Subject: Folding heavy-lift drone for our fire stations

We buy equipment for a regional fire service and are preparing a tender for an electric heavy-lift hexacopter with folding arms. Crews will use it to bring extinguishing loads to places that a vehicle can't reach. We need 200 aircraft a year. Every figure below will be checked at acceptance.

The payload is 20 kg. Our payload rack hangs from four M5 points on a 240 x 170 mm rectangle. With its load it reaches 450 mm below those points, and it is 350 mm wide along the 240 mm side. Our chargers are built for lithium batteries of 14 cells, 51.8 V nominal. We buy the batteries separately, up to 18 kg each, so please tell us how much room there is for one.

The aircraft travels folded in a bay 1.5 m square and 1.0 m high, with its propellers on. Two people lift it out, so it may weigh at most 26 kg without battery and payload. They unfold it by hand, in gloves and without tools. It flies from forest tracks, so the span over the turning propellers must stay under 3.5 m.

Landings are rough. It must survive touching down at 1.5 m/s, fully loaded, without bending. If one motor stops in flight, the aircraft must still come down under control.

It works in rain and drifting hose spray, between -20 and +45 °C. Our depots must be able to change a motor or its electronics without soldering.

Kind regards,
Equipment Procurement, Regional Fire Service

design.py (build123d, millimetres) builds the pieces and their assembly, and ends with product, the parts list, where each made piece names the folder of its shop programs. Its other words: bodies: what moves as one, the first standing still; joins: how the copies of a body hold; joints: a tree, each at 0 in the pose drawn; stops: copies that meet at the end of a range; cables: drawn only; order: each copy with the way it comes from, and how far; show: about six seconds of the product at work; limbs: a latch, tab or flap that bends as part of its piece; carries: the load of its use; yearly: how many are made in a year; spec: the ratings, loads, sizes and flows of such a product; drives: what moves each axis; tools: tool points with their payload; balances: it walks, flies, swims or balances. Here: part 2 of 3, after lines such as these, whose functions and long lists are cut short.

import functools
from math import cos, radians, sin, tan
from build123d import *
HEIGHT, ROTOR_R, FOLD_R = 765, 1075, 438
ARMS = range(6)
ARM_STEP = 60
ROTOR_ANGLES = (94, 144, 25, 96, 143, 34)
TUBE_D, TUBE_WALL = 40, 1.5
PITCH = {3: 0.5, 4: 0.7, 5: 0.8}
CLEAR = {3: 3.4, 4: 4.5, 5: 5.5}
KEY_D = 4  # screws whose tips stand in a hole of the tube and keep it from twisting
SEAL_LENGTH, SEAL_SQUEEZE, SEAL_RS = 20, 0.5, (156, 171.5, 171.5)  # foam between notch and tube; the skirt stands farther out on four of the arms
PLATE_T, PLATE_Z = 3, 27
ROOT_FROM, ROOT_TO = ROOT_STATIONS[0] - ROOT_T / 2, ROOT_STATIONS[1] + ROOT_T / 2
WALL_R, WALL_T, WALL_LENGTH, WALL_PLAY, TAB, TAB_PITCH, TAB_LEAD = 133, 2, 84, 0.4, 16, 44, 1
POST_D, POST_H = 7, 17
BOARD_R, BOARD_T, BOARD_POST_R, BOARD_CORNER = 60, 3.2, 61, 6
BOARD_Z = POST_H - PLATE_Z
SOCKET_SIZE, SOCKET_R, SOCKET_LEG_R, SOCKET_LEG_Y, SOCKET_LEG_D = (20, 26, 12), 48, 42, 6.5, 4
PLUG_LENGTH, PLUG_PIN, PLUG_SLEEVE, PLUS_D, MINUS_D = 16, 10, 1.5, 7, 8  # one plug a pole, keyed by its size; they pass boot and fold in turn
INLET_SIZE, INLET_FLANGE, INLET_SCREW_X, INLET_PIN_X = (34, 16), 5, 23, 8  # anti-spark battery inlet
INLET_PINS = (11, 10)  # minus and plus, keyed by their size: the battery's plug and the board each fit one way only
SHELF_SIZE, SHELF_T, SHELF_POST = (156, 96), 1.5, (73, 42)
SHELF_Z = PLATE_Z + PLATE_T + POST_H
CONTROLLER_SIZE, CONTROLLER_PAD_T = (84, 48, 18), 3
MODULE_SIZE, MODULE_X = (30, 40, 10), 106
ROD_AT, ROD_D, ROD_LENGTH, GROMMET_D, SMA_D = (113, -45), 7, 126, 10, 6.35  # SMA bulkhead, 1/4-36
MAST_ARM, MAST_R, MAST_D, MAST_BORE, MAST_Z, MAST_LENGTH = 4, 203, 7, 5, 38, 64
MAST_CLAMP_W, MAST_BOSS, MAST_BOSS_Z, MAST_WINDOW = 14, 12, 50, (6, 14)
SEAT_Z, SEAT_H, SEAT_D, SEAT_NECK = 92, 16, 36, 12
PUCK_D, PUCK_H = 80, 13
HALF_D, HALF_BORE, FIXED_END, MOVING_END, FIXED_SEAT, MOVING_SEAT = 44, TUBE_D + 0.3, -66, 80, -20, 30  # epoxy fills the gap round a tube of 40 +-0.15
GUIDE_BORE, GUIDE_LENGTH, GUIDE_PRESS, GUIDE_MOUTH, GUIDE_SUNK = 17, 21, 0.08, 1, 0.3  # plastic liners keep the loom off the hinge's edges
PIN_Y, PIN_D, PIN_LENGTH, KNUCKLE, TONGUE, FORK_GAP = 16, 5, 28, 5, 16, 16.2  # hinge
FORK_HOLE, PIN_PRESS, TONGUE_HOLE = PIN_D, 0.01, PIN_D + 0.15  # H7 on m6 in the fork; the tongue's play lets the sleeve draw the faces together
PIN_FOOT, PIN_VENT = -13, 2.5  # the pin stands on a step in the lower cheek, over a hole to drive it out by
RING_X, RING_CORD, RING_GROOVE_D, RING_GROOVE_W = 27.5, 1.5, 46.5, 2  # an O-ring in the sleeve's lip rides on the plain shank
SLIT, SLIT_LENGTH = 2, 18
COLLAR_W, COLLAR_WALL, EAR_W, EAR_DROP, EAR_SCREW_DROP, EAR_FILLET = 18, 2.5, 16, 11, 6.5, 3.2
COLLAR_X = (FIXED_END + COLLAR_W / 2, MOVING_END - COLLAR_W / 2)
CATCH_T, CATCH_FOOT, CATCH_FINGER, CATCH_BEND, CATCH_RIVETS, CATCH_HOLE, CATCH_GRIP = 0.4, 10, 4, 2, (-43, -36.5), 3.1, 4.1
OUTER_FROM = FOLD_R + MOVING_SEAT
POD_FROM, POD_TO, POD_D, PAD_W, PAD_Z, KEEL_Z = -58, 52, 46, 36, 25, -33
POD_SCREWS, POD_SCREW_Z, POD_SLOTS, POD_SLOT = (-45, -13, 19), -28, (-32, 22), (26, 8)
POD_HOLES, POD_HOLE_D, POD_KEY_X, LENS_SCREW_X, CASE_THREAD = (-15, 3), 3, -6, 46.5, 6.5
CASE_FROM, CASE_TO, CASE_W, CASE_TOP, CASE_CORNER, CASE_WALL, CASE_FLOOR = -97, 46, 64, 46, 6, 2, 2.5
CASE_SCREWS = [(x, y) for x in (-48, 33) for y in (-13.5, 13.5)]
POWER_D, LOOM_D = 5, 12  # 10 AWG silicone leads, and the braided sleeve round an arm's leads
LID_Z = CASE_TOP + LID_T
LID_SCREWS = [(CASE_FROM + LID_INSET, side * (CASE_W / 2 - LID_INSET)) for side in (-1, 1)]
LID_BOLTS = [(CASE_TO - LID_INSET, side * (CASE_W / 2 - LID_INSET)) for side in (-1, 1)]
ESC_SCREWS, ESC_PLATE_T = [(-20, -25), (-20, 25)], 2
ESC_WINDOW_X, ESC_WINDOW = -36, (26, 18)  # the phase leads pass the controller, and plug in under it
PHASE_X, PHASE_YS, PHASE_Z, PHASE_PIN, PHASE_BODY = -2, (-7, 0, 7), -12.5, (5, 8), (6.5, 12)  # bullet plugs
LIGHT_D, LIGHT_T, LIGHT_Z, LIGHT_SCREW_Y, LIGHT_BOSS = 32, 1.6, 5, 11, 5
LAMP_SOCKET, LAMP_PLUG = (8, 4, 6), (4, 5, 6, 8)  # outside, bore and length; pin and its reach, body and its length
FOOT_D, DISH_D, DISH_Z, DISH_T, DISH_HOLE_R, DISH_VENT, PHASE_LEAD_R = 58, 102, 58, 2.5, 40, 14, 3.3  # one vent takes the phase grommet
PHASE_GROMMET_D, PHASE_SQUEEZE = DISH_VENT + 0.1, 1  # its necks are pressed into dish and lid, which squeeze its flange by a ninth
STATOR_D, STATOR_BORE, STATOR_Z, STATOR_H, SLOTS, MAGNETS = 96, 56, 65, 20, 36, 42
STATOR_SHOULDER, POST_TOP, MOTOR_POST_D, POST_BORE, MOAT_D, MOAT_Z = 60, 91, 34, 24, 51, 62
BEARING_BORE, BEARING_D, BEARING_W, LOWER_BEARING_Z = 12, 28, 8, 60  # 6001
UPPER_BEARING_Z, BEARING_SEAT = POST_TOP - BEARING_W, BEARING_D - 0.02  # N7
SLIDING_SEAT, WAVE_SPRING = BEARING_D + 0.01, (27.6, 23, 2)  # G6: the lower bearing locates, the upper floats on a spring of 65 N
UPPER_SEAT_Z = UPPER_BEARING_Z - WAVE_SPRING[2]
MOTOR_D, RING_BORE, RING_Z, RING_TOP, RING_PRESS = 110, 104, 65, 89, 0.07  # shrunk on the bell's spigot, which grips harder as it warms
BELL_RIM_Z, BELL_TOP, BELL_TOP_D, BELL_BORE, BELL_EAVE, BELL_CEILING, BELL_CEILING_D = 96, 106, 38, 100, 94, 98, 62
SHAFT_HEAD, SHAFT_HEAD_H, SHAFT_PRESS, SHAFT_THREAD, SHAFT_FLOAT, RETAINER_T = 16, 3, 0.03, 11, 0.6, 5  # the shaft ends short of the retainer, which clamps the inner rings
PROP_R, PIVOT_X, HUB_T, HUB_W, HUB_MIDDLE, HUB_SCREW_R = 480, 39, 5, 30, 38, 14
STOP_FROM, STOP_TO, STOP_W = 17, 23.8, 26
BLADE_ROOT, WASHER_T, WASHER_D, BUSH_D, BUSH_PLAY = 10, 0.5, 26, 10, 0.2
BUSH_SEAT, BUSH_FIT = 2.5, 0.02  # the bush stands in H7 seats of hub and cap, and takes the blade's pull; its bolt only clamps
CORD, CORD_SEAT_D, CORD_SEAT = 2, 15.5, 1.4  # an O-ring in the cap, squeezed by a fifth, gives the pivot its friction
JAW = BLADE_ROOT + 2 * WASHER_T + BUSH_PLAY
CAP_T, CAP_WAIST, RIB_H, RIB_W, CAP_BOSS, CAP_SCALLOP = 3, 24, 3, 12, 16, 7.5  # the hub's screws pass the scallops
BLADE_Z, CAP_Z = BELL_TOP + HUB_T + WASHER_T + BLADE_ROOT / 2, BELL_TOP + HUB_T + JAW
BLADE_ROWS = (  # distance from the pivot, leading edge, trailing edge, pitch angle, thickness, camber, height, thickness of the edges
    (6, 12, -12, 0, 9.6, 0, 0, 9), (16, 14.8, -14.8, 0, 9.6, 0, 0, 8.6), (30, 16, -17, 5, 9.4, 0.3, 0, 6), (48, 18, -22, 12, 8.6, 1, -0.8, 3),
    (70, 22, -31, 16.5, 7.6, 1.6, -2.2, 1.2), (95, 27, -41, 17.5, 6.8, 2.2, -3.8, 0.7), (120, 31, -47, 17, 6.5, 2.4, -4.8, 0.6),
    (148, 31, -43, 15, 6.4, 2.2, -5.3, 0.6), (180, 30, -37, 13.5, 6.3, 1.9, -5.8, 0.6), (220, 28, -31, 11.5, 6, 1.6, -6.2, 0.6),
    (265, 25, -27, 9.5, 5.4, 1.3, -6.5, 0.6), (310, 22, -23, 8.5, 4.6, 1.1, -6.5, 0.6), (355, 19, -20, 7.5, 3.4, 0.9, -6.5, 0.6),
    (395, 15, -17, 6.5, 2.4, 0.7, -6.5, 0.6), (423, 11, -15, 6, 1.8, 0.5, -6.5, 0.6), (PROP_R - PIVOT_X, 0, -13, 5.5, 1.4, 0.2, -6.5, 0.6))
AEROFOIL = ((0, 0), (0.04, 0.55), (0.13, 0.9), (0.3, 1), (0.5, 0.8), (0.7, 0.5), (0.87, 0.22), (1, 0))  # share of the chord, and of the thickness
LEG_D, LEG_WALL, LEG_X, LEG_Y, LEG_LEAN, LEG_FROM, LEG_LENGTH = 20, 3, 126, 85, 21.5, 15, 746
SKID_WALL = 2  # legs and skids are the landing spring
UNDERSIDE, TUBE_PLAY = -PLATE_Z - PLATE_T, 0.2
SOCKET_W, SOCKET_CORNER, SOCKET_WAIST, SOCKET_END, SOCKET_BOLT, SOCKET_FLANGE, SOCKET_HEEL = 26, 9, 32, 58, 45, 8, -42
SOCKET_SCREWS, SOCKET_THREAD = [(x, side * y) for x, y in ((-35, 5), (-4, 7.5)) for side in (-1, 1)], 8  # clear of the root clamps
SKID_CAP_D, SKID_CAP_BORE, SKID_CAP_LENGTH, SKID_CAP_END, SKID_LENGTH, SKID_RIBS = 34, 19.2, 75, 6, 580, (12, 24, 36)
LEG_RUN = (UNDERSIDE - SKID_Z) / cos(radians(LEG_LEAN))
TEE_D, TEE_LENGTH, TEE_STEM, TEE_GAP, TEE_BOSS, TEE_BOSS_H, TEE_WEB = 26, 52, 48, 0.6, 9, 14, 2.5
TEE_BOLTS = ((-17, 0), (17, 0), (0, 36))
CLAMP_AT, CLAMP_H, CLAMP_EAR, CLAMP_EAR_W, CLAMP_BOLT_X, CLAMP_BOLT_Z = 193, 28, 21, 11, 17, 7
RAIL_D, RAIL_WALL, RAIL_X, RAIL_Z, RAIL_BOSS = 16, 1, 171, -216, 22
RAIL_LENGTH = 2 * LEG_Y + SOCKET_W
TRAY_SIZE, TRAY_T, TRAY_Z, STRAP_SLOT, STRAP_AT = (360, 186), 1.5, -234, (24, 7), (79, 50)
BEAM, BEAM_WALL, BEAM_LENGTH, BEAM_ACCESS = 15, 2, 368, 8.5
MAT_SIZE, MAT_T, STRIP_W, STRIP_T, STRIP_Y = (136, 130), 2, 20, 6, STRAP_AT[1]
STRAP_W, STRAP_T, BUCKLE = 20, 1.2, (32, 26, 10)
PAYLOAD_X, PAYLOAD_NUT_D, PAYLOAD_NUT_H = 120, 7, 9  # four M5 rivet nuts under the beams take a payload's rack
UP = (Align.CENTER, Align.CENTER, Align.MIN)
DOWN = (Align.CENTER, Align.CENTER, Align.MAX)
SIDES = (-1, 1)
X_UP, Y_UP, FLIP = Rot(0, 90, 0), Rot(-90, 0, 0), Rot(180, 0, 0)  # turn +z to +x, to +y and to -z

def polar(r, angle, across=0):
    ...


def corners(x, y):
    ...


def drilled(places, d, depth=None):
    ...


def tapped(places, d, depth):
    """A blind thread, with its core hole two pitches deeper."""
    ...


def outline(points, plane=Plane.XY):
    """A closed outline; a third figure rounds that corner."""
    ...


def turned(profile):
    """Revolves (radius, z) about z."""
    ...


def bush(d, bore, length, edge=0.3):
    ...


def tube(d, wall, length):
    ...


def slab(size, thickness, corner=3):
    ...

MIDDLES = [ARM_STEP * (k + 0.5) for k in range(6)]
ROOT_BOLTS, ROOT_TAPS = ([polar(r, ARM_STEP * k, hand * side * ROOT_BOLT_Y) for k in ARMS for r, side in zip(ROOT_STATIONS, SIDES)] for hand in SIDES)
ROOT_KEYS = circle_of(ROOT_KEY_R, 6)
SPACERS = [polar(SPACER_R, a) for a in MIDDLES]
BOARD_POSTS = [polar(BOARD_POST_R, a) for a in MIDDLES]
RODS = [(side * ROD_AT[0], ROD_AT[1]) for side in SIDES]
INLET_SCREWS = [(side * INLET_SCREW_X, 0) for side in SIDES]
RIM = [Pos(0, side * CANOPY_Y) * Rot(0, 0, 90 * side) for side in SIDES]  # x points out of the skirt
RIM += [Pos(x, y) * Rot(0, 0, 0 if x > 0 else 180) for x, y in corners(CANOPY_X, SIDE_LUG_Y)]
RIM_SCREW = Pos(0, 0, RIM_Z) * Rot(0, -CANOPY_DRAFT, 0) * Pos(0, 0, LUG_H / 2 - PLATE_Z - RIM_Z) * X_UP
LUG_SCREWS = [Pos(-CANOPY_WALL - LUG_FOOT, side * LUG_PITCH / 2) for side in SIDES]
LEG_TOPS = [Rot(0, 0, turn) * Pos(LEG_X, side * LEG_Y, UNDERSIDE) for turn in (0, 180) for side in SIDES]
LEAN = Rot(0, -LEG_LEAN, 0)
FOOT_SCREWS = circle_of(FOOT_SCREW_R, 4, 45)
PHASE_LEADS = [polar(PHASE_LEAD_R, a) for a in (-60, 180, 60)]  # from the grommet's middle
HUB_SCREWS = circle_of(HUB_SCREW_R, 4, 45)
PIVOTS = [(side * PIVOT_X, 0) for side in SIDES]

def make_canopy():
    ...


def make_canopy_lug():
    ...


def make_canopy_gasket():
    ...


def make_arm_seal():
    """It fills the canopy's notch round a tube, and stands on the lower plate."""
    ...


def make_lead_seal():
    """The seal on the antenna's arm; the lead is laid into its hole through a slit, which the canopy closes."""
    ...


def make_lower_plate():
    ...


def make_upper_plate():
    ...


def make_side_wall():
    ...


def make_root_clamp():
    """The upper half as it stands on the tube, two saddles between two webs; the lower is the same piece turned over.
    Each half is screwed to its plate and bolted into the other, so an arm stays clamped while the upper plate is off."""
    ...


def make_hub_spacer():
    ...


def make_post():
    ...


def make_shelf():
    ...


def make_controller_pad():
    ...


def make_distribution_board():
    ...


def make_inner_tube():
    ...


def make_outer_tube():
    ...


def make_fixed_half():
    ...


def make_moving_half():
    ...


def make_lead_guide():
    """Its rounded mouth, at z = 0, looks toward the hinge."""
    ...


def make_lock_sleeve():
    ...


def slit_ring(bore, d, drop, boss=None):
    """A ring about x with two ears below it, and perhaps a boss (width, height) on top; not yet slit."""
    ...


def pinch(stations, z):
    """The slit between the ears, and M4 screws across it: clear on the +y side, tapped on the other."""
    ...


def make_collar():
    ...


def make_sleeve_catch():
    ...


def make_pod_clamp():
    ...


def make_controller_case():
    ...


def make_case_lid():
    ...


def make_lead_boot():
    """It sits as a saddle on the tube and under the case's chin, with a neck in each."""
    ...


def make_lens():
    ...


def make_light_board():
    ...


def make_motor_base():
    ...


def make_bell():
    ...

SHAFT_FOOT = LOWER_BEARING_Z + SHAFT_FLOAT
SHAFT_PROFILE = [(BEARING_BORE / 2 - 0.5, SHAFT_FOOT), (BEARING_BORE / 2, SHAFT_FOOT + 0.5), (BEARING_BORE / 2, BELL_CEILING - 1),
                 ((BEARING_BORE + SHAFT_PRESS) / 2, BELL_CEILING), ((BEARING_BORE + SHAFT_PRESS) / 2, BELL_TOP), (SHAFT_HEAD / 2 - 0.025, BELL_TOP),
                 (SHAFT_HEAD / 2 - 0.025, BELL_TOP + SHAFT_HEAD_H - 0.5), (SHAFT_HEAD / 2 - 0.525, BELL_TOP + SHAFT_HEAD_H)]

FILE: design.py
def make_rotor_shaft():
    with BuildPart() as shaft:
        turned([(0, SHAFT_FOOT), *SHAFT_PROFILE, (0, BELL_TOP + SHAFT_HEAD_H)])
        tapped([Pos(0, 0, SHAFT_FOOT) * FLIP], 5, SHAFT_THREAD)
    return shaft.part


BEARING_SPACER = (SHAFT_HEAD, BEARING_BORE + 0.1, UPPER_BEARING_Z - LOWER_BEARING_Z - BEARING_W)  # outside, bore, length
BELL_SPACER = (SHAFT_HEAD, BEARING_BORE + 0.1, BELL_CEILING - POST_TOP)
RETAINER = (SHAFT_HEAD, CLEAR[5], RETAINER_T)
BLADE_BUSH = (BUSH_D - BUSH_FIT, CLEAR[5], JAW + CORD_SEAT + 2 * BUSH_SEAT)


def make_bearing_spacer():
    return bush(*BEARING_SPACER)


def make_bell_spacer():
    return bush(*BELL_SPACER)


def make_retainer():
    return bush(*RETAINER)


# ======== Propeller
def hub_plan():
    with BuildSketch() as plan:
        SlotCenterToCenter(2 * PIVOT_X, HUB_W)
        Circle(HUB_MIDDLE / 2)
        fillet([v for v in plan.vertices() if abs(v.X) < HUB_MIDDLE / 2], 8)
    return plan.sketch


def make_propeller_hub():
    with BuildPart() as hub:
        extrude(hub_plan(), HUB_T)
        with BuildSketch(Plane.XY.offset(HUB_T)):
            with GridLocations(STOP_FROM + STOP_TO, 0, 2, 1):
                RectangleRounded(STOP_TO - STOP_FROM, STOP_W, 1.5)
        extrude(amount=JAW)
        drilled([(0, 0)], SHAFT_HEAD)
        drilled(HUB_SCREWS, CLEAR[4])
        drilled(PIVOTS, CLEAR[5])
        drilled([(x, y, HUB_T) for x, y in PIVOTS], BUSH_D, BUSH_SEAT)
    return hub.part


def dog_bone(waist, end):
    with BuildSketch() as plan:
        Rectangle(2 * PIVOT_X, waist)
        with Locations(*PIVOTS):
            Circle(end / 2)
        fillet([v for v in plan.vertices() if abs(v.X) < PIVOT_X and abs(v.Y) > 1], 8)
    return plan.sketch


def make_propeller_cap():
    with BuildPart() as cap:
        extrude(dog_bone(CAP_WAIST, HUB_W), CAP_T)
        extrude(dog_bone(RIB_W, CAP_BOSS), CAP_T + RIB_H)
        drilled(HUB_SCREWS, CAP_SCALLOP)
        drilled(PIVOTS, CLEAR[5])
        drilled(PIVOTS, BUSH_D, CORD_SEAT + BUSH_SEAT)
        drilled(PIVOTS, CORD_SEAT_D, CORD_SEAT)
    return cap.part


def make_blade_bush():
    return bush(*BLADE_BUSH)


def make_blade_washer():
    with BuildPart() as washer:
        Cylinder(WASHER_D / 2, WASHER_T, align=UP)
        Hole((BUSH_D + BUSH_PLAY) / 2)
    return washer.part


def blade_line(row, side):
    """Points from the leading to the trailing edge: the back (1), the face (-1) or the camber line (0)."""
    x, lead, trail, pitch, thickness, camber, height, edge = row
    points = []
    for t, full in AEROFOIL:
        y = lead + t * (trail - lead)
        points.append(Vector(x, y, height + y * tan(radians(pitch)) + 4 * camber * t * (1 - t) + side * (edge + full * (thickness - edge)) / 2))
    return points


def blade_section(row):
    back, face = blade_line(row, 1), blade_line(row, -1)
    return Face(Wire([Edge.make_spline(back), Edge.make_line(back[-1], face[-1]), Edge.make_spline(face[::-1]), Edge.make_line(face[0], back[0])]))


@functools.cache
def make_blade_ccw():
    with BuildPart() as blade:
        loft([blade_section(row) for row in BLADE_ROWS])
        Cylinder(HUB_W / 2, BLADE_ROOT)
        drilled([(0, 0)], BUSH_D + BUSH_PLAY)
    return blade.part


def make_blade_cw():
    with BuildPart() as blade:
        add(make_blade_ccw())
        mirror(about=Plane.XZ, mode=Mode.REPLACE)
    return blade.part


# ======== Landing gear and tray
def on_leg(down, out):
    """(x, z) from a leg's top point, so far down its axis and so far out from it."""
    return polar(down, LEG_LEAN - 90, out)


def socket_side():
    w = SOCKET_W / 2
    return outline([(SOCKET_HEEL, 0), (SOCKET_HEEL, -SOCKET_FLANGE), (SOCKET_HEEL + 14, -SOCKET_FLANGE, 6), (*on_leg(SOCKET_WAIST - 8, -w), 6),
                    on_leg(SOCKET_END, -w), on_leg(SOCKET_END, w), (w / cos(radians(LEG_LEAN)), 0)], Plane.XZ)


def socket_boss():
    with BuildSketch() as boss:
        RectangleRounded(SOCKET_W, SOCKET_W, SOCKET_CORNER)
    return boss.sketch


def make_leg_socket():
    with BuildPart() as socket:
        extrude(socket_side(), SOCKET_W / 2, both=True)
        with BuildSketch(Plane(LEAN).offset(-SOCKET_WAIST)):
            Rectangle(SOCKET_W + 4, SOCKET_W + 4)
            add(socket_boss(), mode=Mode.SUBTRACT)
        extrude(amount=-SOCKET_END, mode=Mode.SUBTRACT)
        drilled([LEAN * Pos(0, 0, -SOCKET_END)], LEG_D + TUBE_PLAY, SOCKET_END - LEG_FROM)
        drilled([LEAN * Pos(0, 0, -SOCKET_BOLT) * Y_UP], 4.1, SOCKET_W)
        tapped(SOCKET_SCREWS, 4, SOCKET_THREAD)
    return socket.part


LEG_HOLES = (SOCKET_BOLT - LEG_FROM, LEG_RUN - TEE_BOLTS[2][1] - LEG_FROM)
SKID_HOLES = [SKID_LENGTH / 2 + side * LEG_Y + x for side in SIDES for x, _ in TEE_BOLTS[:2]]


def make_leg():
    with BuildPart() as leg:
        extrude(*tube(LEG_D, LEG_WALL, LEG_LENGTH))
        drilled([Pos(LEG_HOLES[0], 0, 0) * Y_UP, Pos(LEG_HOLES[1], 0, 0)], 4.1, LEG_D)
    return leg.part


def make_skid():
    with BuildPart() as skid:
        extrude(*tube(LEG_D, SKID_WALL, SKID_LENGTH))
        drilled([(x, 0) for x in SKID_HOLES], 4.1, LEG_D)
    return skid.part


def tee_cross(d, past=0):
    """The skid's barrel along x and the leg's along y."""
    with BuildPart() as cross:
        Cylinder(d / 2, TEE_LENGTH + 2 * past, rotation=(0, 90, 0))
        Cylinder(d / 2, TEE_STEM + past, rotation=(-90, 0, 0), align=UP)
    return cross.part


def tee_outside():
    with BuildPart() as tee:
        add(tee_cross(TEE_D))
        x, r = TEE_LENGTH / 2 - 2, TEE_D / 2 - 1
        extrude(outline([(-x, 0), (x, 0), (x, r), (r, TEE_STEM - 8), (-r, TEE_STEM - 8), (-x, r)]), TEE_GAP / 2 + TEE_WEB)
        with Locations(*TEE_BOLTS):
            Cone(TEE_BOSS / 2 + 1.5, TEE_BOSS / 2, TEE_BOSS_H, align=UP)
        split(bisect_by=Plane.XY.offset(TEE_GAP / 2))
        for turn, reach in ((0, TEE_LENGTH / 2), (90, TEE_STEM), (180, TEE_LENGTH / 2)):  # draft on the three mouths
            split(bisect_by=Plane(Rot(0, 0, turn) * Pos(reach, 0, 0) * Rot(0, 89, 0)), keep=Keep.BOTTOM)
    return tee.part


def make_tee_half():
    with BuildPart() as tee:
        add(tee_outside())
        add(tee_cross(LEG_D, 1), mode=Mode.SUBTRACT)
        drilled(TEE_BOLTS, CLEAR[4])
    return tee.part


def skid_cap_outside():
    r = SKID_CAP_D / 2
    with BuildPart() as cap:
        turned([(0, 0), (r - 3, 0), (r, 7), (r, SKID_CAP_LENGTH, 9), (0, SKID_CAP_LENGTH)])
        with Locations(*[(0, 0, z) for z in SKID_RIBS]):
            Torus(r + 1, 2.2, mode=Mode.SUBTRACT)
    return cap.part


def make_skid_cap():
    with BuildPart() as cap:
        add(skid_cap_outside())
        drilled([(0, 0)], SKID_CAP_BORE, SKID_CAP_LENGTH - SKID_CAP_END)
    return cap.part


CLAMP = LEAN * Pos(0, 0, -CLAMP_AT)  # a leg clamp, from the leg's top point
HANGER = CLAMP.inverse() * Pos(RAIL_X - LEG_X, 0, RAIL_Z - UNDERSIDE)  # the side rail's axis, level, as the clamp sees it
CLAMP_BOLTS = [Pos(CLAMP_BOLT_X, 0, side * CLAMP_BOLT_Z) for side in SIDES]


def leg_clamp_side():
    def level(x, z):
        p = (HANGER * Pos(x, 0, z)).position
        return p.X, p.Z

    r, h, foot = RAIL_BOSS / 2, CLAMP_H / 2, TRAY_Z - RAIL_Z
    return outline([(CLAMP_EAR, -h, 3), (CLAMP_EAR, h, 3), (-SOCKET_W / 2, h), (*level(-r, r), 8), level(-r, foot), level(r, foot), (-SOCKET_W / 2 - 3, -h, 4.5)], Plane.XZ)


def leg_clamp_plan():
    with BuildSketch() as plan:
        Circle(SOCKET_W / 2)
        Rectangle(60, SOCKET_W, align=(Align.MAX, Align.CENTER))
        Rectangle(CLAMP_EAR + 2, CLAMP_EAR_W, align=(Align.MIN, Align.CENTER))
        fillet([v for v in plan.vertices() if 1 < v.X < CLAMP_EAR and abs(v.Y) > 1], EAR_FILLET)
    return plan.sketch


def make_leg_clamp():
    with BuildPart() as clamp:
        extrude(leg_clamp_side(), SOCKET_W / 2, both=True)
        extrude(leg_clamp_plan(), 50, both=True, mode=Mode.INTERSECT)
        drilled([(0, 0)], LEG_D)
        Box(30, SLIT, 50, align=(Align.MIN, Align.CENTER, Align.CENTER), mode=Mode.SUBTRACT)
        drilled([bolt * Y_UP for bolt in CLAMP_BOLTS], CLEAR[3], SOCKET_W)
        drilled([HANGER * Y_UP], RAIL_D + TUBE_PLAY, SOCKET_W)
        drilled([HANGER * Pos(0, 0, TRAY_Z - RAIL_Z)], 4, 12)
    return clamp.part


def make_side_rail():
    with BuildPart() as rail:
        extrude(*tube(RAIL_D, RAIL_WALL, RAIL_LENGTH))
    return rail.part


def make_tray_beam():
    with BuildPart() as beam:
        with BuildSketch(Plane.YZ):
            RectangleRounded(BEAM, BEAM, 2)
            RectangleRounded(BEAM - 2 * BEAM_WALL, BEAM - 2 * BEAM_WALL, 0.5, mode=Mode.SUBTRACT)
        extrude(amount=BEAM_LENGTH / 2, both=True)
        drilled([(side * RAIL_X, 0) for side in SIDES], CLEAR[4])
        drilled([(side * RAIL_X, 0, -BEAM / 2) for side in SIDES], BEAM_ACCESS, 3)
        drilled([(side * STRAP_AT[0], 0, BEAM / 2) for side in SIDES], 4.1, 3)
        drilled([(side * PAYLOAD_X, 0, -BEAM / 2) for side in SIDES], PAYLOAD_NUT_D, 3)
    return beam.part


def make_tray():
    with BuildPart() as tray:
        with BuildSketch():
            RectangleRounded(*TRAY_SIZE, 5)
            with Locations(*corners(*STRAP_AT)):
                SlotOverall(*STRAP_SLOT, rotation=90, mode=Mode.SUBTRACT)
        extrude(amount=TRAY_T)
        drilled(corners(RAIL_X, LEG_Y), CLEAR[4])
        drilled(corners(STRAP_AT[0], LEG_Y), 4.1)
    return tray.part


def make_battery_mat():
    return slab(MAT_SIZE, MAT_T)


def make_battery_strip():
    return slab((MAT_SIZE[0], STRIP_W), STRIP_T)


# ======== Satellite antenna's mount
def make_mast_clamp():
    with BuildPart() as clamp:
        extrude(slit_ring(TUBE_D, TUBE_D + 2 * COLLAR_WALL, TUBE_D / 2 + EAR_DROP, (MAST_BOSS, MAST_BOSS_Z)), MAST_CLAMP_W / 2, both=True)
        pinch([0], -TUBE_D / 2 - EAR_SCREW_DROP)
        with BuildSketch(Plane.YZ):
            with Locations((0, MAST_Z - 1.5 - MAST_WINDOW[1] / 2)):
                SlotOverall(*MAST_WINDOW[::-1], rotation=90)
        extrude(amount=MAST_CLAMP_W, both=True, mode=Mode.SUBTRACT)
        drilled([(0, 0, MAST_BOSS_Z)], MAST_D + 0.1, MAST_BOSS_Z - MAST_Z)
        drilled([(0, 0, MAST_Z)], MAST_BORE, 5)
    return clamp.part


def make_mast():
    with BuildPart() as mast:
        extrude(*tube(MAST_D, (MAST_D - MAST_BORE) / 2, MAST_LENGTH))
    return mast.part


SEAT_PROFILE = [(SEAT_NECK / 2 - 1, 0), (SEAT_NECK / 2, 1), (SEAT_NECK / 2, SEAT_H - 7), (SEAT_D / 2, SEAT_H - 2), (SEAT_D / 2, SEAT_H)]
SEAT_DEPTH = MAST_Z + MAST_LENGTH - SEAT_Z


def make_antenna_seat():
    with BuildPart() as seat:
        turned([(0, 0), *SEAT_PROFILE, (0, SEAT_H)])
        drilled([(0, 0)], MAST_D + 0.1, SEAT_DEPTH)
        drilled([(0, 0)], MAST_BORE)
    return seat.part


# ======== Bought parts
def hex_socket(across, top, depth):
    with BuildSketch(Plane.XY.offset(top)) as socket:
        RegularPolygon(across / 2, 6, major_radius=False)
    extrude(socket.sketch, -depth, mode=Mode.SUBTRACT)


@functools.cache
def cap_screw(d, length):  # ISO 4762
    r = {3: 2.75, 4: 3.5, 5: 4.25}[d]
    with BuildPart() as screw:
        turned([(0, -length), (d / 2, -length), (d / 2, 0), (r, 0), (r, 0.9 * d), (r - 0.1 * d, d), (0, d)])
        hex_socket({3: 2.5, 4: 3, 5: 4}[d], d, 0.55 * d)
    return screw.part


@functools.cache
def button_screw(d, length):  # ISO 7380
    r, h = 0.95 * d, 0.55 * d
    with BuildPart() as screw:
        turned([(0, -length), (d / 2, -length), (d / 2, 0), (r, 0), (r, 0.15 * h), (0.75 * r, 0.7 * h), (0.42 * r, h), (0, h)])
        hex_socket({3: 2, 4: 2.5, 5: 3}[d], h, 0.6 * h)
    return screw.part


def sunk_screw(d, length):  # ISO 10642
    with BuildPart() as screw:
        turned([(0, -length), (d / 2, -length), (d / 2, -0.62 * d), (1.12 * d, 0), (0, 0)])
        hex_socket(2.5, 0, 1.5)
    return screw.part


def tapping_screw(d, length):
    with BuildPart() as screw:
        turned([(0, -length), (0.1 * d, -length), (d / 2, 0.8 * d - length), (d / 2, 0), (0.95 * d, 0), (0.95 * d, 0.48 * d), (0.62 * d, 0.83 * d), (0, 0.83 * d)])
    return screw.part


@functools.cache
def nut(d, across, height):
    with BuildPart() as part:
        with BuildSketch():
            RegularPolygon(across / 2, 6, major_radius=False)
        extrude(amount=min(0.8 * d, height))
        Cylinder(0.46 * across, height, align=UP)
        Hole(d / 2)
    return part.part


def rivet(d, grip):
    r, h = 0.875 * d, 0.6 * d
    head = [(r, 0), (0.85 * r, 0.45 * h), (0.5 * r, 0.85 * h), (0, h)]
    with BuildPart() as part:
        turned([(x, -grip - z) for x, z in head[::-1]] + [(d / 2, -grip), (d / 2, 0)] + head)
    return part.part


def dowel(d, length):  # ISO 8734
    with BuildPart() as pin:
        Cylinder(d / 2, length, align=UP)
        chamfer(pin.edges().filter_by(GeomType.CIRCLE), d / 10)
    return pin.part


def ring(d, bore, height):
    with BuildPart() as part:
        Cylinder(d / 2, height, align=UP)
        Hole(bore / 2)
    return part.part


def o_ring(bore, cord):
    with BuildPart() as part:
        Torus((bore + cord) / 2, cord / 2)
    return part.part


def make_stator():
    with BuildPart() as stator:
        with Locations((0, 0, STATOR_Z + STATOR_H / 2)):
            Cylinder(STATOR_BORE / 2 + 5.5, STATOR_H)
            with PolarLocations(STATOR_BORE / 2 + 11.2, SLOTS):
                Box(12.4, 5, STATOR_H + 6)  # wound teeth
            with PolarLocations(STATOR_D / 2 - 1.5, SLOTS):
                Box(2.8, 6.6, STATOR_H)  # pole shoes
        Hole(STATOR_BORE / 2, 200)
    return stator.part


def make_magnet_ring():
    with BuildPart() as rotor:
        with Locations((0, 0, RING_Z)):
            add(ring(MOTOR_D, RING_BORE, RING_TOP - RING_Z))
        with Locations((0, 0, STATOR_Z)):
            with PolarLocations(STATOR_D / 2 + 0.5, MAGNETS):
                Box(3.6, 6, STATOR_H, align=(Align.MIN, Align.CENTER, Align.MIN))
    return rotor.part


def make_speed_controller():
    """It hangs under the lid, z = 0, by its heat spreader."""
    with BuildPart() as esc:
        with BuildSketch():
            with Locations((-26, 0)):
                RectangleRounded(116, 42, 3)
            with Locations((ESC_SCREWS[0][0], 0)):
                RectangleRounded(12, 58, 4)
        extrude(amount=-ESC_PLATE_T)
        with Locations((-26, 0, -ESC_PLATE_T)):
            Box(114, 40, 4, align=DOWN)  # potted board
        with BuildSketch():
            with Locations((ESC_WINDOW_X, 0)):
                RectangleRounded(*ESC_WINDOW, 5)
        extrude(amount=-10, mode=Mode.SUBTRACT)
        with Locations((-24, 0, -10.8)):
            with GridLocations(0, 32, 1, 2):
                Cylinder(5, 32, rotation=(0, 90, 0))  # capacitors
        with Locations((PHASE_X, 0, -6)):
            Box(12, 23, 10.5, align=(Align.MIN, Align.CENTER, Align.MAX))  # phase sockets
        drilled([Pos(PHASE_X, y, PHASE_Z) * X_UP for y in PHASE_YS], PHASE_PIN[0], PHASE_PIN[1] + 0.5)
        with Locations((20, 0, -6)):
            Box(18, 24, 3, align=DOWN)  # processor and gate drivers
        drilled(ESC_SCREWS, CLEAR[3], 3)
    return esc.part


def make_grommet():
    """Each phase lead has a hole of its own, drawn as the lead stretches it."""
    r, gap = PHASE_GROMMET_D / 2, DISH_Z - LID_Z
    low, high = -PHASE_SQUEEZE / 2, gap + PHASE_SQUEEZE / 2
    with BuildPart() as grommet:
        turned([(0, -3), (r, -3), (r, low), (r + 2, low), (r + 2, high), (r, high), (r, gap + DISH_T), (0, gap + DISH_T)])
        drilled(PHASE_LEADS, POWER_D)
    return grommet.part


def make_deck_grommet():
    r = GROMMET_D / 2
    with BuildPart() as grommet:
        turned([(r - 2, -1.5), (r - 0.5, -1.5), (r + 0.6, 0), (r, 0), (r, PLATE_T), (r + 1.5, PLATE_T), (r + 1.5, PLATE_T + 1.5), (r - 2, PLATE_T + 1.5)])
    return grommet.part


def make_rail_plug():
    r = RAIL_D / 2 - RAIL_WALL
    fins = [p for z in (-8, -5.5, -3) for p in ((r - 1, z), (r + 0.3, z + 1.2), (r - 1, z + 1.2))]
    with BuildPart() as plug:
        turned([(0, -8), *fins, (r - 1, 0), (RAIL_D / 2, 0), (RAIL_D / 2 - 1, 1.5), (0, 1.5)])
    return plug.part


def make_arm_socket():
    """Both live contacts lie sunk in their bores."""
    with BuildPart() as socket:
        Box(*SOCKET_SIZE, align=(Align.MAX, Align.CENTER, Align.CENTER))
        for side, d in zip(SIDES, (MINUS_D, PLUS_D)):
            drilled([Pos(0, side * SOCKET_LEG_Y) * X_UP], d, PLUG_PIN + 0.5)
        with Locations(*[(SOCKET_LEG_R - SOCKET_R - SOCKET_SIZE[0] / 2, side * SOCKET_LEG_Y, 2) for side in SIDES]):
            Cylinder(SOCKET_LEG_D / 2, SOCKET_SIZE[2], align=DOWN)
    return socket.part


def bullet(d, reach, body, length):
    """A single-pole plug: the sprung pin points to -z, the insulated body stands on z = 0."""
    r = d / 2 + 0.015
    with BuildPart() as plug:
        turned([(0, -reach), (r - 0.6, -reach), (r, 1 - reach), (r, 0), (body / 2, 0), (body / 2, length - 2), (body / 2 - 0.6, length), (0, length)])
    return plug.part


def arm_plug(d):
    return bullet(d, PLUG_PIN, d + 2 * PLUG_SLEEVE, PLUG_LENGTH)


def make_battery_strap():
    """It runs over a foam strip, down through two slots and under the tray, whose top is z = 0."""
    def loop(t):
        half = [(STRAP_AT[0] - STRAP_SLOT[1] / 2 + 0.4 + t, z) for z in (-TRAY_T - t, 1 + t / 2)] + [(MAT_SIZE[0] / 2 + t / 2, MAT_T + STRIP_T + t)]
        return outline(half + [(-x, z) for x, z in half[::-1]], Plane.XZ)

    with BuildPart() as strap:
        extrude(loop(STRAP_T), STRAP_W / 2, both=True)
        extrude(loop(0), STRAP_W, both=True, mode=Mode.SUBTRACT)
        with Locations((0, 0, -TRAY_T - BUCKLE[2])):
            add(slab(BUCKLE[:2], BUCKLE[2]))
    return strap.part


def make_payload_nut():
    r = PAYLOAD_NUT_D / 2  # its flange lies under z = 0; the bulge that setting raises behind the beam's wall is left out
    with BuildPart() as part:
        turned([(2.5, -1), (r + 1.5, -1), (r + 1.5, 0), (r, 0), (r, PAYLOAD_NUT_H), (2.5, PAYLOAD_NUT_H)])
    return part.part


def make_battery_inlet():
    """Its nose passes down through the lower plate, whose underside is z = 0; its flange lies on that plate, its back under the board."""
    with BuildPart() as inlet:
        with Locations((0, 0, -9)):
            add(slab(INLET_SIZE, 9 + PLATE_T + POST_H))
        with BuildSketch(Plane.XY.offset(PLATE_T)):
            SlotCenterToCenter(2 * INLET_SCREW_X, INLET_SIZE[1] - 4)
        extrude(amount=INLET_FLANGE)
        drilled(INLET_SCREWS, 3, 20)
        for side, d in zip(SIDES, INLET_PINS):
            drilled([(side * INLET_PIN_X, 0, -9)], d + 2, 16)
            with Locations((side * INLET_PIN_X, 0, PLATE_T + POST_H)):
                Cylinder(d / 2, BOARD_T + 2, align=UP)
    return inlet.part


def make_flight_controller():
    with BuildPart() as unit:
        add(slab(CONTROLLER_SIZE[:2], CONTROLLER_SIZE[2], 4))
        chamfer(unit.edges().group_by(Axis.Z)[-1], 2)
        with Locations((0, 0, CONTROLLER_SIZE[2] / 2)):
            with GridLocations(14, CONTROLLER_SIZE[1], 5, 2):
                Box(10, 3, 5, mode=Mode.SUBTRACT)  # keyed sockets
    return unit.part


def make_module():
    with BuildPart() as unit:
        add(slab(MODULE_SIZE[:2], MODULE_SIZE[2]))
        chamfer(unit.edges().group_by(Axis.Z)[-1], 1)
    return unit.part


def make_rod_antenna():
    with BuildPart() as rod:
        turned([(0, -ROD_LENGTH), (ROD_D / 2 - 0.5, -ROD_LENGTH, 2), (ROD_D / 2, -24), (5, -20), (5, 0), (SMA_D / 2, 0), (SMA_D / 2, 9), (0, 9)])
    return rod.part


def make_satellite_antenna():
    r = PUCK_D / 2
    with BuildPart() as puck:
        turned([(0, 0), (r - 4, 0), (r, 3), (r, PUCK_H - 2, 5), (r - 14, PUCK_H), (0, PUCK_H)])
    return puck.part


# ======== Places
HUB = Pos(0, 0, HEIGHT)
ARM = [HUB * Rot(0, 0, ARM_STEP * k) for k in ARMS]
FOLD = [arm * Pos(FOLD_R, 0, 0) for arm in ARM]
POD = [arm * Pos(ROTOR_R, 0, 0) for arm in ARM]
ROTOR = [pod * Rot(0, 0, ROTOR_ANGLES[k] - ARM_STEP * k) for k, pod in zip(ARMS, POD)]
BLADE = [[rotor * Rot(0, 0, turn) * Pos(PIVOT_X, 0, BLADE_Z) for turn in (0, 180)] for rotor in ROTOR]
LENS = Pos(POD_TO, 0, 0) * X_UP
LAMP_MOUTH = LENS * Pos(0, 0, LIGHT_Z - LIGHT_T - LAMP_SOCKET[2])
MAST = HUB * Rot(0, 0, ARM_STEP * MAST_ARM) * Pos(MAST_R, 0, 0)
LEG = [HUB * top for top in LEG_TOPS]
FACING = [Rot(0, 0, 0 if side > 0 else 180) for _ in range(2) for side in SIDES]  # turns a leg's bolt heads away from the other leg
TEE = [leg * LEAN * Pos(0, 0, -LEG_RUN) * Location(Plane.YZ) for leg in LEG]
SKID = [HUB * Rot(0, 0, turn) * Pos(LEG_X, 0, UNDERSIDE) * LEAN * Pos(0, 0, -LEG_RUN) * Location(Plane.YZ) for turn in (0, 180)]
TOP = PLATE_Z + PLATE_T
TRAY_UNDER = TRAY_Z - TRAY_T
COLLAR_GRIP = 6.35
SOCKET_MOUTH = Pos(SOCKET_R + SOCKET_SIZE[0] / 2, 0, BOARD_Z + BOARD_T + SOCKET_SIZE[2] / 2)


def at(frames, *places):
    return [frame * place for frame in frames for place in places]


def spots(points, z, turn=Rot()):
    return [Pos(x, y, z) * turn for x, y in points]


def copies(piece, places):
    return [Part(piece.wrapped.Moved(place.wrapped)) for place in places]


if __name__ == "__main__":
    assembly = Compound(children=[
        *copies(make_lower_plate(), [HUB * Pos(0, 0, UNDERSIDE)]),  # Lower plate
        *copies(make_upper_plate(), [HUB * Pos(0, 0, PLATE_Z)]),  # Upper plate
        *copies(make_side_wall(), [HUB * Rot(0, 0, a) * Pos(WALL_R - WALL_T / 2, 0, -WALL_PLAY / 2) * Location(Plane.YZ) for a in MIDDLES]),  # Side wall
        *copies(make_root_clamp(), at(ARM, FLIP, Rot())),  # Root clamp
        *copies(cap_screw(4, 40), at([HUB], *spots(ROOT_TAPS, UNDERSIDE, FLIP), *spots(ROOT_BOLTS, TOP))),  # Root bolt
        *copies(button_screw(4, 10), at([HUB], *spots(ROOT_BOLTS, UNDERSIDE, FLIP), *spots(ROOT_TAPS, TOP))),  # Root screw
        *copies(button_screw(KEY_D, 12), at([HUB], *spots(ROOT_KEYS, UNDERSIDE, FLIP))),  # Root key screw
        *copies(make_hub_spacer(), at([HUB], *spots(SPACERS, 0))),  # Hub spacer
        *copies(button_screw(3, 10), at([HUB], *spots(SPACERS, UNDERSIDE, FLIP), *spots(SPACERS, TOP))),  # Spacer screw
        *copies(make_post(), at([HUB], *spots(BOARD_POSTS, -PLATE_Z), *spots(corners(*SHELF_POST), TOP))),  # Post
        *copies(button_screw(3, 10), at([HUB], *spots(BOARD_POSTS, UNDERSIDE, FLIP), *spots(corners(*SHELF_POST), PLATE_Z, FLIP))),  # Post foot screw
        *copies(button_screw(3, 8), at([HUB], *spots(BOARD_POSTS, BOARD_Z + BOARD_T), *spots(corners(*SHELF_POST), SHELF_Z + SHELF_T))),  # Post top screw
        *copies(make_distribution_board(), [HUB * Pos(0, 0, BOARD_Z)]),  # Distribution board
        *copies(make_arm_socket(), at(ARM, SOCKET_MOUTH)),  # Arm socket
        *copies(arm_plug(PLUS_D), at(ARM, SOCKET_MOUTH * Pos(0, SOCKET_LEG_Y) * X_UP)),  # Arm plug
        *copies(arm_plug(MINUS_D), at(ARM, SOCKET_MOUTH * Pos(0, -SOCKET_LEG_Y) * X_UP)),  # Return plug
        *copies(make_battery_inlet(), [HUB * Pos(0, 0, UNDERSIDE)]),  # Battery inlet
        *copies(button_screw(3, 8), at([HUB], *spots(INLET_SCREWS, UNDERSIDE, FLIP))),  # Inlet screw
        *copies(make_shelf(), [HUB * Pos(0, 0, SHELF_Z)]),  # Shelf
        *copies(make_controller_pad(), [HUB * Pos(0, 0, SHELF_Z + SHELF_T)]),  # Controller pad
        *copies(make_flight_controller(), [HUB * Pos(0, 0, SHELF_Z + SHELF_T + CONTROLLER_PAD_T)]),  # Flight controller
        *copies(make_module(), [HUB * Pos(-MODULE_X, 0, TOP)]),  # Receiver
        *copies(make_module(), [HUB * Pos(MODULE_X, 0, TOP)]),  # Regulator
        *copies(make_rod_antenna(), at([HUB], *spots(RODS, UNDERSIDE))),  # Rod antenna
        *copies(nut(SMA_D, 8, 2), at([HUB], *spots(RODS, -PLATE_Z))),  # Bulkhead nut
        *copies(make_deck_grommet(), at([HUB], *spots(RODS, PLATE_Z))),  # Deck grommet
        *copies(make_canopy(), [HUB]),  # Canopy
        *copies(make_canopy_gasket(), [HUB * Pos(0, 0, UNDERSIDE)]),  # Canopy gasket
        *copies(make_canopy_lug(), at([HUB], *RIM)),  # Canopy lug
        *copies(button_screw(3, 10), at(at([HUB], *RIM), *[screw * Pos(0, 0, UNDERSIDE) * FLIP for screw in LUG_SCREWS])),  # Lug screw
        *copies(button_screw(3, 8), at(at([HUB], *RIM), RIM_SCREW)),  # Canopy screw
        *copies(make_mast_clamp(), [MAST]),  # Mast clamp
        *copies(cap_screw(4, 16), [MAST * Pos(0, EAR_W / 2, -TUBE_D / 2 - EAR_SCREW_DROP) * Y_UP]),  # Mast screw
        *copies(ring(MAST_BORE + 0.1, 3, 10), [MAST * Pos(0, 0, MAST_Z - 3)]),  # Mast grommet
        *copies(make_mast(), [MAST * Pos(0, 0, MAST_Z) * Rot(0, -90, 0)]),  # Mast
        *copies(make_antenna_seat(), [MAST * Pos(0, 0, SEAT_Z)]),  # Antenna seat
        *copies(make_satellite_antenna(), [MAST * Pos(0, 0, SEAT_Z + SEAT_H)]),  # Satellite antenna

        *copies(make_inner_tube(), at(ARM, Pos(ROOT_FROM, 0, 0))),  # Inner tube
        *copies(make_arm_seal(), [ARM[k] * Pos(SEAL_RS[k % 3], 0, 0) for k in ARMS if k != MAST_ARM]),  # Arm seal
        *copies(make_lead_seal(), [ARM[MAST_ARM] * Pos(SEAL_RS[MAST_ARM % 3], 0, 0)]),  # Lead seal
        *copies(make_fixed_half(), FOLD),  # Fixed half
        *copies(make_moving_half(), FOLD),  # Moving half
        *copies(dowel(PIN_D + PIN_PRESS, PIN_LENGTH), at(FOLD, Pos(0, PIN_Y, PIN_FOOT))),  # Hinge pin
        *copies(make_lead_guide(), at(FOLD, *[Rot(0, 90 * s, 0) * Pos(0, 0, GUIDE_SUNK) for s in SIDES])),  # Lead guide
        *copies(make_lock_sleeve(), FOLD),  # Lock sleeve
        *copies(o_ring(HALF_D, RING_CORD), at(FOLD, Pos(RING_X, 0, 0) * X_UP)),  # Sleeve O-ring
        *copies(make_sleeve_catch(), FOLD),  # Sleeve catch
        *copies(rivet(3, CATCH_GRIP), at(FOLD, *[Pos(x, 0, -HALF_D / 2 - CATCH_T) * FLIP for x in CATCH_RIVETS])),  # Catch rivet
        *copies(make_collar(), at(FOLD, *[Pos(x, 0, 0) for x in COLLAR_X])),  # Collar
        *copies(cap_screw(4, 16), at(FOLD, *[Pos(x, EAR_W / 2, -HALF_D / 2 - EAR_SCREW_DROP) * Y_UP for x in COLLAR_X])),  # Collar screw
        *copies(rivet(4, COLLAR_GRIP), at(FOLD, *[Pos(x, 0, 0) * Rot(-90 * s, 0, 0) * Pos(0, 0, HALF_D / 2 + COLLAR_WALL) for x in COLLAR_X for s in SIDES])),  # Collar rivet
        *copies(make_outer_tube(), at(ARM, Pos(OUTER_FROM, 0, 0))),  # Outer tube

        *copies(make_pod_clamp(), POD),  # Pod clamp
        *copies(cap_screw(4, 16), at(POD, *[Pos(x, EAR_W / 2, POD_SCREW_Z) * Y_UP for x in POD_SCREWS])),  # Pod screw
        *copies(button_screw(KEY_D, 10), at(POD, Pos(POD_KEY_X, 0, PAD_Z + CASE_FLOOR))),  # Pod key screw
        *copies(make_lead_boot(), POD),  # Lead boot
        *copies(make_controller_case(), POD),  # Controller case
        *copies(button_screw(3, 8), at(POD, *spots(CASE_SCREWS, PAD_Z + CASE_FLOOR))),  # Case screw
        *copies(make_case_lid(), at(POD, Pos(0, 0, CASE_TOP))),  # Case lid
        *copies(button_screw(3, 10), at(POD, *spots(LID_SCREWS, LID_Z))),  # Lid screw
        *copies(cap_screw(3, 25), at(POD, *spots(LID_BOLTS, PAD_Z, FLIP))),  # Lid bolt
        *copies(make_speed_controller(), at(POD, Pos(0, 0, CASE_TOP))),  # Speed controller
        *copies(button_screw(3, 6), at(POD, *spots(ESC_SCREWS, CASE_TOP - ESC_PLATE_T, FLIP))),  # Controller screw
        *copies(make_grommet(), at(POD, Pos(-DISH_HOLE_R, 0, LID_Z))),  # Phase grommet
        *copies(bullet(*PHASE_PIN, *PHASE_BODY), at(POD, *[Pos(PHASE_X, y, CASE_TOP + PHASE_Z) * X_UP * FLIP for y in PHASE_YS])),  # Phase plug
        *copies(make_lens(), at(POD, LENS)),  # Lens
        *copies(button_screw(3, 6), at(POD, *[Pos(LENS_SCREW_X, 0, 0) * Rot(-90 * s, 0, 0) * Pos(0, 0, POD_D / 2) for s in SIDES])),  # Lens screw
        *copies(make_light_board(), at(POD, LENS * Pos(0, 0, LIGHT_Z - LIGHT_T))),  # Light board
        *copies(tapping_screw(2.2, 6.5), at(POD, *[LENS * Pos(0, s * LIGHT_SCREW_Y, LIGHT_Z - LIGHT_T) * FLIP for s in SIDES])),  # Light screw
        *copies(ring(*LAMP_SOCKET), at(POD, LAMP_MOUTH)),  # Lamp socket
        *copies(bullet(*LAMP_PLUG), at(POD, LAMP_MOUTH * FLIP)),  # Lamp plug

        *copies(make_motor_base(), POD),  # Motor base
        *copies(sunk_screw(4, 12), at(POD, *spots(FOOT_SCREWS, CASE_TOP, FLIP))),  # Motor screw
        *copies(make_stator(), POD),  # Stator
        *copies(make_magnet_ring(), ROTOR),  # Magnet ring
        *copies(ring(BEARING_D, 17.1, BEARING_W), at(POD, Pos(0, 0, LOWER_BEARING_Z), Pos(0, 0, UPPER_BEARING_Z))),  # Bearing outer ring
        *copies(ring(17.05, BEARING_BORE, BEARING_W), at(ROTOR, Pos(0, 0, LOWER_BEARING_Z), Pos(0, 0, UPPER_BEARING_Z))),  # Bearing inner ring
        *copies(ring(*WAVE_SPRING), at(POD, Pos(0, 0, UPPER_SEAT_Z))),  # Preload washer
        *copies(make_bearing_spacer(), at(ROTOR, Pos(0, 0, LOWER_BEARING_Z + BEARING_W))),  # Bearing spacer
        *copies(make_bell_spacer(), at(ROTOR, Pos(0, 0, POST_TOP))),  # Bell spacer
        *copies(make_bell(), ROTOR),  # Bell
        *copies(make_rotor_shaft(), ROTOR),  # Rotor shaft
        *copies(make_retainer(), at(ROTOR, Pos(0, 0, LOWER_BEARING_Z - RETAINER_T))),  # Retainer
        *copies(button_screw(5, 12), at(ROTOR, Pos(0, 0, LOWER_BEARING_Z - RETAINER_T) * FLIP)),  # Retainer screw

        *copies(make_propeller_hub(), at(ROTOR, Pos(0, 0, BELL_TOP))),  # Propeller hub
        *copies(cap_screw(4, 12), at(ROTOR, *spots(HUB_SCREWS, BELL_TOP + HUB_T))),  # Hub screw
        *copies(make_blade_bush(), at(ROTOR, *spots(PIVOTS, BELL_TOP + HUB_T - BUSH_SEAT))),  # Blade bush
        *copies(make_blade_washer(), at(ROTOR, *spots(PIVOTS, BELL_TOP + HUB_T), *spots(PIVOTS, BLADE_Z + BLADE_ROOT / 2))),  # Blade washer
        *copies(o_ring(BUSH_D, CORD), at(ROTOR, *spots(PIVOTS, CAP_Z + (CORD_SEAT - BUSH_PLAY) / 2))),  # Pivot O-ring
        *copies(make_blade_cw(), sum(BLADE[0::2], [])),  # Clockwise blade
        *copies(make_blade_ccw(), sum(BLADE[1::2], [])),  # Anticlockwise blade
        *copies(make_propeller_cap(), at(ROTOR, Pos(0, 0, CAP_Z))),  # Propeller cap
        *copies(button_screw(5, 30), at(ROTOR, *spots(PIVOTS, BELL_TOP, FLIP))),  # Blade bolt
        *copies(nut(5, 8, 6.2), at(ROTOR, *spots(PIVOTS, CAP_Z + CAP_T + RIB_H))),  # Blade nut

        *copies(make_leg_socket(), LEG),  # Leg socket
        *copies(button_screw(4, 10), at(LEG, *spots(SOCKET_SCREWS, PLATE_T))),  # Socket screw
        *copies(make_leg(), at(LEG, LEAN * Pos(0, 0, -LEG_FROM) * X_UP)),  # Leg
        *copies(button_screw(4, 35), [leg * LEAN * Pos(0, 0, -SOCKET_BOLT) * turn * Y_UP * Pos(0, 0, SOCKET_W / 2) for leg, turn in zip(LEG, FACING)]),  # Leg bolt
        *copies(nut(4, 7, 5), [leg * LEAN * Pos(0, 0, -SOCKET_BOLT) * turn * Y_UP * FLIP * Pos(0, 0, SOCKET_W / 2) for leg, turn in zip(LEG, FACING)]),  # Leg nut
        *copies(make_leg_clamp(), at(LEG, CLAMP)),  # Leg clamp
        *copies(cap_screw(3, 16), [leg * CLAMP * b * turn * Y_UP * Pos(0, 0, CLAMP_EAR_W / 2) for leg, turn in zip(LEG, FACING) for b in CLAMP_BOLTS]),  # Clamp bolt
        *copies(nut(3, 5.5, 4), [leg * CLAMP * b * turn * Y_UP * FLIP * Pos(0, 0, CLAMP_EAR_W / 2) * Rot(0, 0, 30) for leg, turn in zip(LEG, FACING) for b in CLAMP_BOLTS]),  # Clamp nut
        *copies(make_side_rail(), [HUB * Pos(x, -RAIL_LENGTH / 2, RAIL_Z) * Rot(0, 0, 90) for x in (RAIL_X, -RAIL_X)]),  # Side rail
        *copies(make_rail_plug(), [HUB * Pos(x, s * RAIL_LENGTH / 2, RAIL_Z) * Rot(-90 * s, 0, 0) for x in (RAIL_X, -RAIL_X) for s in SIDES]),  # Rail plug
        *copies(make_tray(), [HUB * Pos(0, 0, TRAY_UNDER)]),  # Tray
        *copies(make_tray_beam(), [HUB * Pos(0, s * LEG_Y, TRAY_UNDER - BEAM / 2) for s in SIDES]),  # Tray beam
        *copies(rivet(4, TRAY_T + BEAM_WALL), at([HUB], *spots(corners(STRAP_AT[0], LEG_Y), TRAY_Z))),  # Tray rivet
        *copies(button_screw(4, 12), at([HUB], *spots(corners(RAIL_X, LEG_Y), TRAY_UNDER - BEAM_WALL, FLIP))),  # Tray screw
        *copies(make_battery_mat(), [HUB * Pos(0, 0, TRAY_Z)]),  # Battery mat
        *copies(make_battery_strip(), [HUB * Pos(0, s * STRIP_Y, TRAY_Z + MAT_T) for s in SIDES]),  # Battery strip
        *copies(make_battery_strap(), [HUB * Pos(0, s * STRIP_Y, TRAY_Z) for s in SIDES]),  # Battery strap
        *copies(make_payload_nut(), at([HUB], *spots(corners(PAYLOAD_X, LEG_Y), TRAY_UNDER - BEAM))),  # Payload nut
        *copies(make_tee_half(), at(TEE, Rot(), Rot(0, 180, 0))),  # Tee half
        *copies(button_screw(4, 35), at(TEE, *spots(TEE_BOLTS, TEE_BOSS_H))),  # Tee bolt
        *copies(nut(4, 7, 5), at(TEE, *spots(TEE_BOLTS, -TEE_BOSS_H, FLIP))),  # Tee nut
        *copies(make_skid(), at(SKID, Pos(-SKID_LENGTH / 2, 0, 0))),  # Skid
        *copies(make_skid_cap(), at(SKID, *[Rot(0, 90 * s, 0) * Pos(0, 0, SKID_LENGTH / 2 + SKID_CAP_END - SKID_CAP_LENGTH) for s in SIDES])),  # Skid cap
    ])


# ======== The product
def named(piece, count=1, group=0):
    """The names of the group-th set of so many copies."""
    return [f"{piece}-{group * count + i + 1}" for i in range(count)]


def one(piece, k=0):
    return f"{piece}-{k + 1}"


def point(frame, x=0, y=0, z=0):
    return [round(v, 3) for v in (frame * Pos(x, y, z)).position]


def way(frame, x=0, y=0, z=0):
    return [round(v, 6) for v in ((frame * Pos(x, y, z)).position - frame.position).normalized()]


def put(what, frame=HUB, side=(0, 0, 1), travel=40):
    return {"put": [what] if isinstance(what, str) else what, "from": way(frame, *side), "travel": travel}


def made(name, material, finish, **more):
    return {name: {"folder": name.lower().replace(" ", "_"), "material": material, "finish": finish, **more}}


def bought(what, *names, **more):
    return {name: {"bought": what, **more} for name in names}


def thread(male, d, pitch, start, end):
    return [{"male": male, "d": d, "pitch": pitch, "from": start, "to": end}]


def arm_seal(k):
    return "Lead seal-1" if k == MAST_ARM else one("Arm seal", k - (k > MAST_ARM))


def blades(k):
    return named("Anticlockwise blade" if k % 2 else "Clockwise blade", 2, k // 2)


ALLOY, STRONG, NYLON = "aluminium 6061-T6", "aluminium 7075-T6", "PA6-GF30"
BLACK, CARBON, SILVER = "#202226 anodised", "#303338 anodised", "#dfe1e6 anodised"
ABOVE, BELOW, OUTWARD, INWARD, LEFT, RIGHT = (0, 0, 1), (0, 0, -1), (1, 0, 0), (-1, 0, 0), (0, 1, 0), (0, -1, 0)
MOTOR = "frameless outrunner motor 9620, 36N42P, 100 rpm/V, 52 V 4300 W peak"
BLADES = "38 inch folding propeller blade, {}, PA66 with 30% carbon fibre, sold in pairs matched to 0.1 g, for 4100 rpm and 9 kN proof at the eye"

# Each screw in tapped metal takes threadlocker, magnet rings and lower bearings take retaining compound as the hinge pins do, and both boards are lacquered; these are not listed
# Each rotor and each finished propeller is balanced on a mandrel before it is fitted; the putty is left out
pieces = {
    **made("Lower plate", STRONG, CARBON), **made("Upper plate", STRONG, CARBON), **made("Side wall", STRONG, CARBON), **made("Shelf", STRONG, CARBON),
    **made("Root clamp", ALLOY, BLACK), **made("Hub spacer", ALLOY, "#a01820 anodised"), **made("Post", "acetal (POM)", "white plastic"),
    **made("Distribution board", "FR4", "green plastic"), **made("Controller pad", "foam", "black foam"),
    **made("Canopy", "ASA", "#1cd6f0 plastic"), **made("Canopy lug", ALLOY, "aluminium"),
    **made("Arm seal", "foam", "black foam"), **made("Lead seal", "foam", "black foam"),
    **made("Mast clamp", ALLOY, BLACK), **made("Mast", STRONG, CARBON), **made("Antenna seat", ALLOY, BLACK),
    **made("Inner tube", STRONG, CARBON), **made("Outer tube", ALLOY, CARBON), **made("Collar", ALLOY, BLACK), **made("Moving half", ALLOY, BLACK),
    **made("Fixed half", ALLOY, BLACK), **made("Lock sleeve", ALLOY, BLACK), **made("Lead guide", "acetal (POM)", "black plastic"),
    **made("Sleeve catch", "stainless spring steel 301", "stainless steel", flexible=True),
    **made("Pod clamp", ALLOY, SILVER), **made("Controller case", ALLOY, SILVER), **made("Case lid", ALLOY, SILVER),
    **made("Lead boot", "rubber EPDM", "black rubber"), **made("Lens", "PC", "#f2f0e6 plastic"), **made("Light board", "FR4", "white plastic"),
    **made("Motor base", ALLOY, SILVER), **made("Bell", ALLOY, SILVER), **made("Rotor shaft", "stainless steel 420", "stainless steel"),
    **made("Bearing spacer", STRONG, "aluminium"), **made("Bell spacer", STRONG, "aluminium"),
    **made("Retainer", "stainless steel 303", "stainless steel"), **made("Blade bush", "stainless steel 303", "stainless steel"),
    **made("Propeller hub", STRONG, SILVER), **made("Propeller cap", STRONG, SILVER), **made("Blade washer", "acetal (POM)", "black plastic"),
    **made("Leg socket", ALLOY, BLACK), **made("Leg", STRONG, CARBON), **made("Leg clamp", ALLOY, BLACK), **made("Skid", STRONG, CARBON),
    **made("Tee half", NYLON, "#202226 plastic"), **made("Skid cap", "rubber EPDM", "black rubber"),
    **made("Side rail", ALLOY, CARBON), **made("Tray beam", ALLOY, CARBON), **made("Tray", STRONG, CARBON),
    **made("Battery mat", "rubber EPDM", "#44464c rubber"), **made("Battery strip", "foam", "black foam"),

    **bought(MOTOR, "Stator", finish="copper", grams=480), **bought(MOTOR, "Magnet ring", finish="#16171a paint", grams=290),
    **bought("BEARING 6001", "Bearing outer ring", "Bearing inner ring"),
    **bought("wave spring washer for a 28 mm bearing, 3.3 free, 65 N at 2", "Preload washer", material="spring steel", finish="blackened steel", grams=0.7),
    **bought(BLADES.format("clockwise"), "Clockwise blade", material="PA66-CF30", finish="#303136 plastic", grams=120),
    **bought(BLADES.format("anticlockwise"), "Anticlockwise blade", material="PA66-CF30", finish="#303136 plastic", grams=120),
    **bought("potted sensorless speed controller, 14S 52 V 120 A, PWM and CAN with current telemetry, settable speed limit, 12 V lamp output", "Speed controller", finish="black plastic", grams=110),
    **bought("flight controller 5 V 2.5 W, with gyroscopes, accelerometers and barometer", "Flight controller", finish="dark grey plastic", grams=85),
    **bought("radio receiver 2.4 GHz 5 V 0.5 W", "Receiver", finish="black plastic", grams=14),
    **bought("voltage regulator, 18 to 120 V in, 5 V 5 A out", "Regulator", finish="aluminium", grams=24),
    **bought("satellite antenna with receiver and compass 5 V 0.5 W", "Satellite antenna", finish="#202226 plastic", grams=60),
    **bought("rod antenna 2.4 GHz on an SMA bulkhead", "Rod antenna", finish="black plastic", grams=10, threads=thread(True, SMA_D, 0.706, [0, 0, 0], [0, 0, 9])),
    **bought("SMA bulkhead nut 1/4-36", "Bulkhead nut", finish="brass", grams=0.5, threads=thread(False, SMA_D, 0.706, [0, 0, 0], [0, 0, 2])),
    **bought("two-pole board socket for 7 and 8 mm bullet plugs, 90 A, 150 A peak", "Arm socket", finish="yellow plastic", grams=12),
    **bought("insulated 7 mm bullet plug, 90 A, 150 A peak", "Arm plug", finish="red plastic", grams=5),
    **bought("insulated 8 mm bullet plug, 110 A, 180 A peak", "Return plug", finish="black plastic", grams=6),
    **bought("insulated 5 mm bullet plug, 60 A, 120 A peak", "Phase plug", finish="black plastic", grams=2),
    **bought("two-pole round board socket for a 4 mm plug, 12 V 1 A", "Lamp socket", finish="black plastic", grams=0.5),
    **bought("two-pole round plug 4 mm, 12 V 1 A", "Lamp plug", finish="black plastic", grams=0.7),
    **bought("battery strap, 20 mm webbing 1 m long with a cam buckle, 1.5 kN", "Battery strap", material="fabric", finish="black fabric", grams=30),
    **bought("aluminium blind rivet nut M5", "Payload nut", finish="aluminium", grams=0.7, threads=thread(False, 5, PITCH[5], [0, 0, -1], [0, 0, PAYLOAD_NUT_H])),
    **bought("polarised anti-spark battery panel connector with 10 and 11 mm pins, 250 A, 600 A peak", "Battery inlet", finish="black plastic", grams=60,
             threads=[t for x, y in INLET_SCREWS for t in thread(False, 3, PITCH[3], [x, y, PLATE_T], [x, y, PLATE_T + INLET_FLANGE])]),
    **bought("self-adhesive foam tape 3 x 3", "Canopy gasket", material="foam", finish="black foam", grams=2),
    **bought("rubber grommet for a 10 mm hole", "Deck grommet", material="rubber", finish="black rubber", grams=1),
    **bought("three-hole rubber sealing grommet for a 14 mm hole and 5 mm leads", "Phase grommet", material="rubber", finish="black rubber", grams=1.5),
    **bought("rubber grommet sleeve 5 x 3 x 10", "Mast grommet", material="rubber", finish="black rubber", grams=0.2),
    **bought("ribbed end plug for 16 x 1 tube", "Rail plug", material="TPE", finish="black plastic", grams=1),
    **bought(f"ORING {HALF_D}x{RING_CORD}", "Sleeve O-ring"),
    **bought("hardened stainless dowel pin 5 m6 x 28 to ISO 8734", "Hinge pin", material="stainless steel 420", finish="stainless steel", grams=4.3),
    **bought(f"ORING {BUSH_D}x{CORD}", "Pivot O-ring"), **bought(f"RIVET 3x{CATCH_GRIP}", "Catch rivet", finish="aluminium"),
    **bought(f"RIVET 4x{COLLAR_GRIP}", "Collar rivet", finish="aluminium"), **bought("RIVET 4x3.5", "Tray rivet", finish="aluminium"),
    **bought("ISO7380 M3x6", "Controller screw"), **bought("ISO7380 M3x8", "Post top screw", "Canopy screw", "Case screw", "Inlet screw"),
    **bought("ISO7380 M3x10", "Spacer screw", "Post foot screw", "Lug screw", "Lid screw", finish="stainless steel"),
    **bought("ISO7380 M4x10", "Socket screw", "Pod key screw", "Root screw"), **bought("ISO7380 M4x12", "Tray screw", "Root key screw"),
    **bought("ISO7380 M4x35", "Leg bolt", "Tee bolt", finish="stainless steel"),
    **bought("ISO4762 M4x40", "Root bolt"), **bought("ISO7380 M5x12", "Retainer screw"), **bought("ISO7380 M5x30", "Blade bolt", finish="stainless steel"),
    **bought("ISO4762 M3x16", "Clamp bolt", finish="stainless steel"), **bought("ISO4762 M3x25", "Lid bolt"), **bought("ISO4762 M4x12", "Hub screw", finish="stainless steel"),
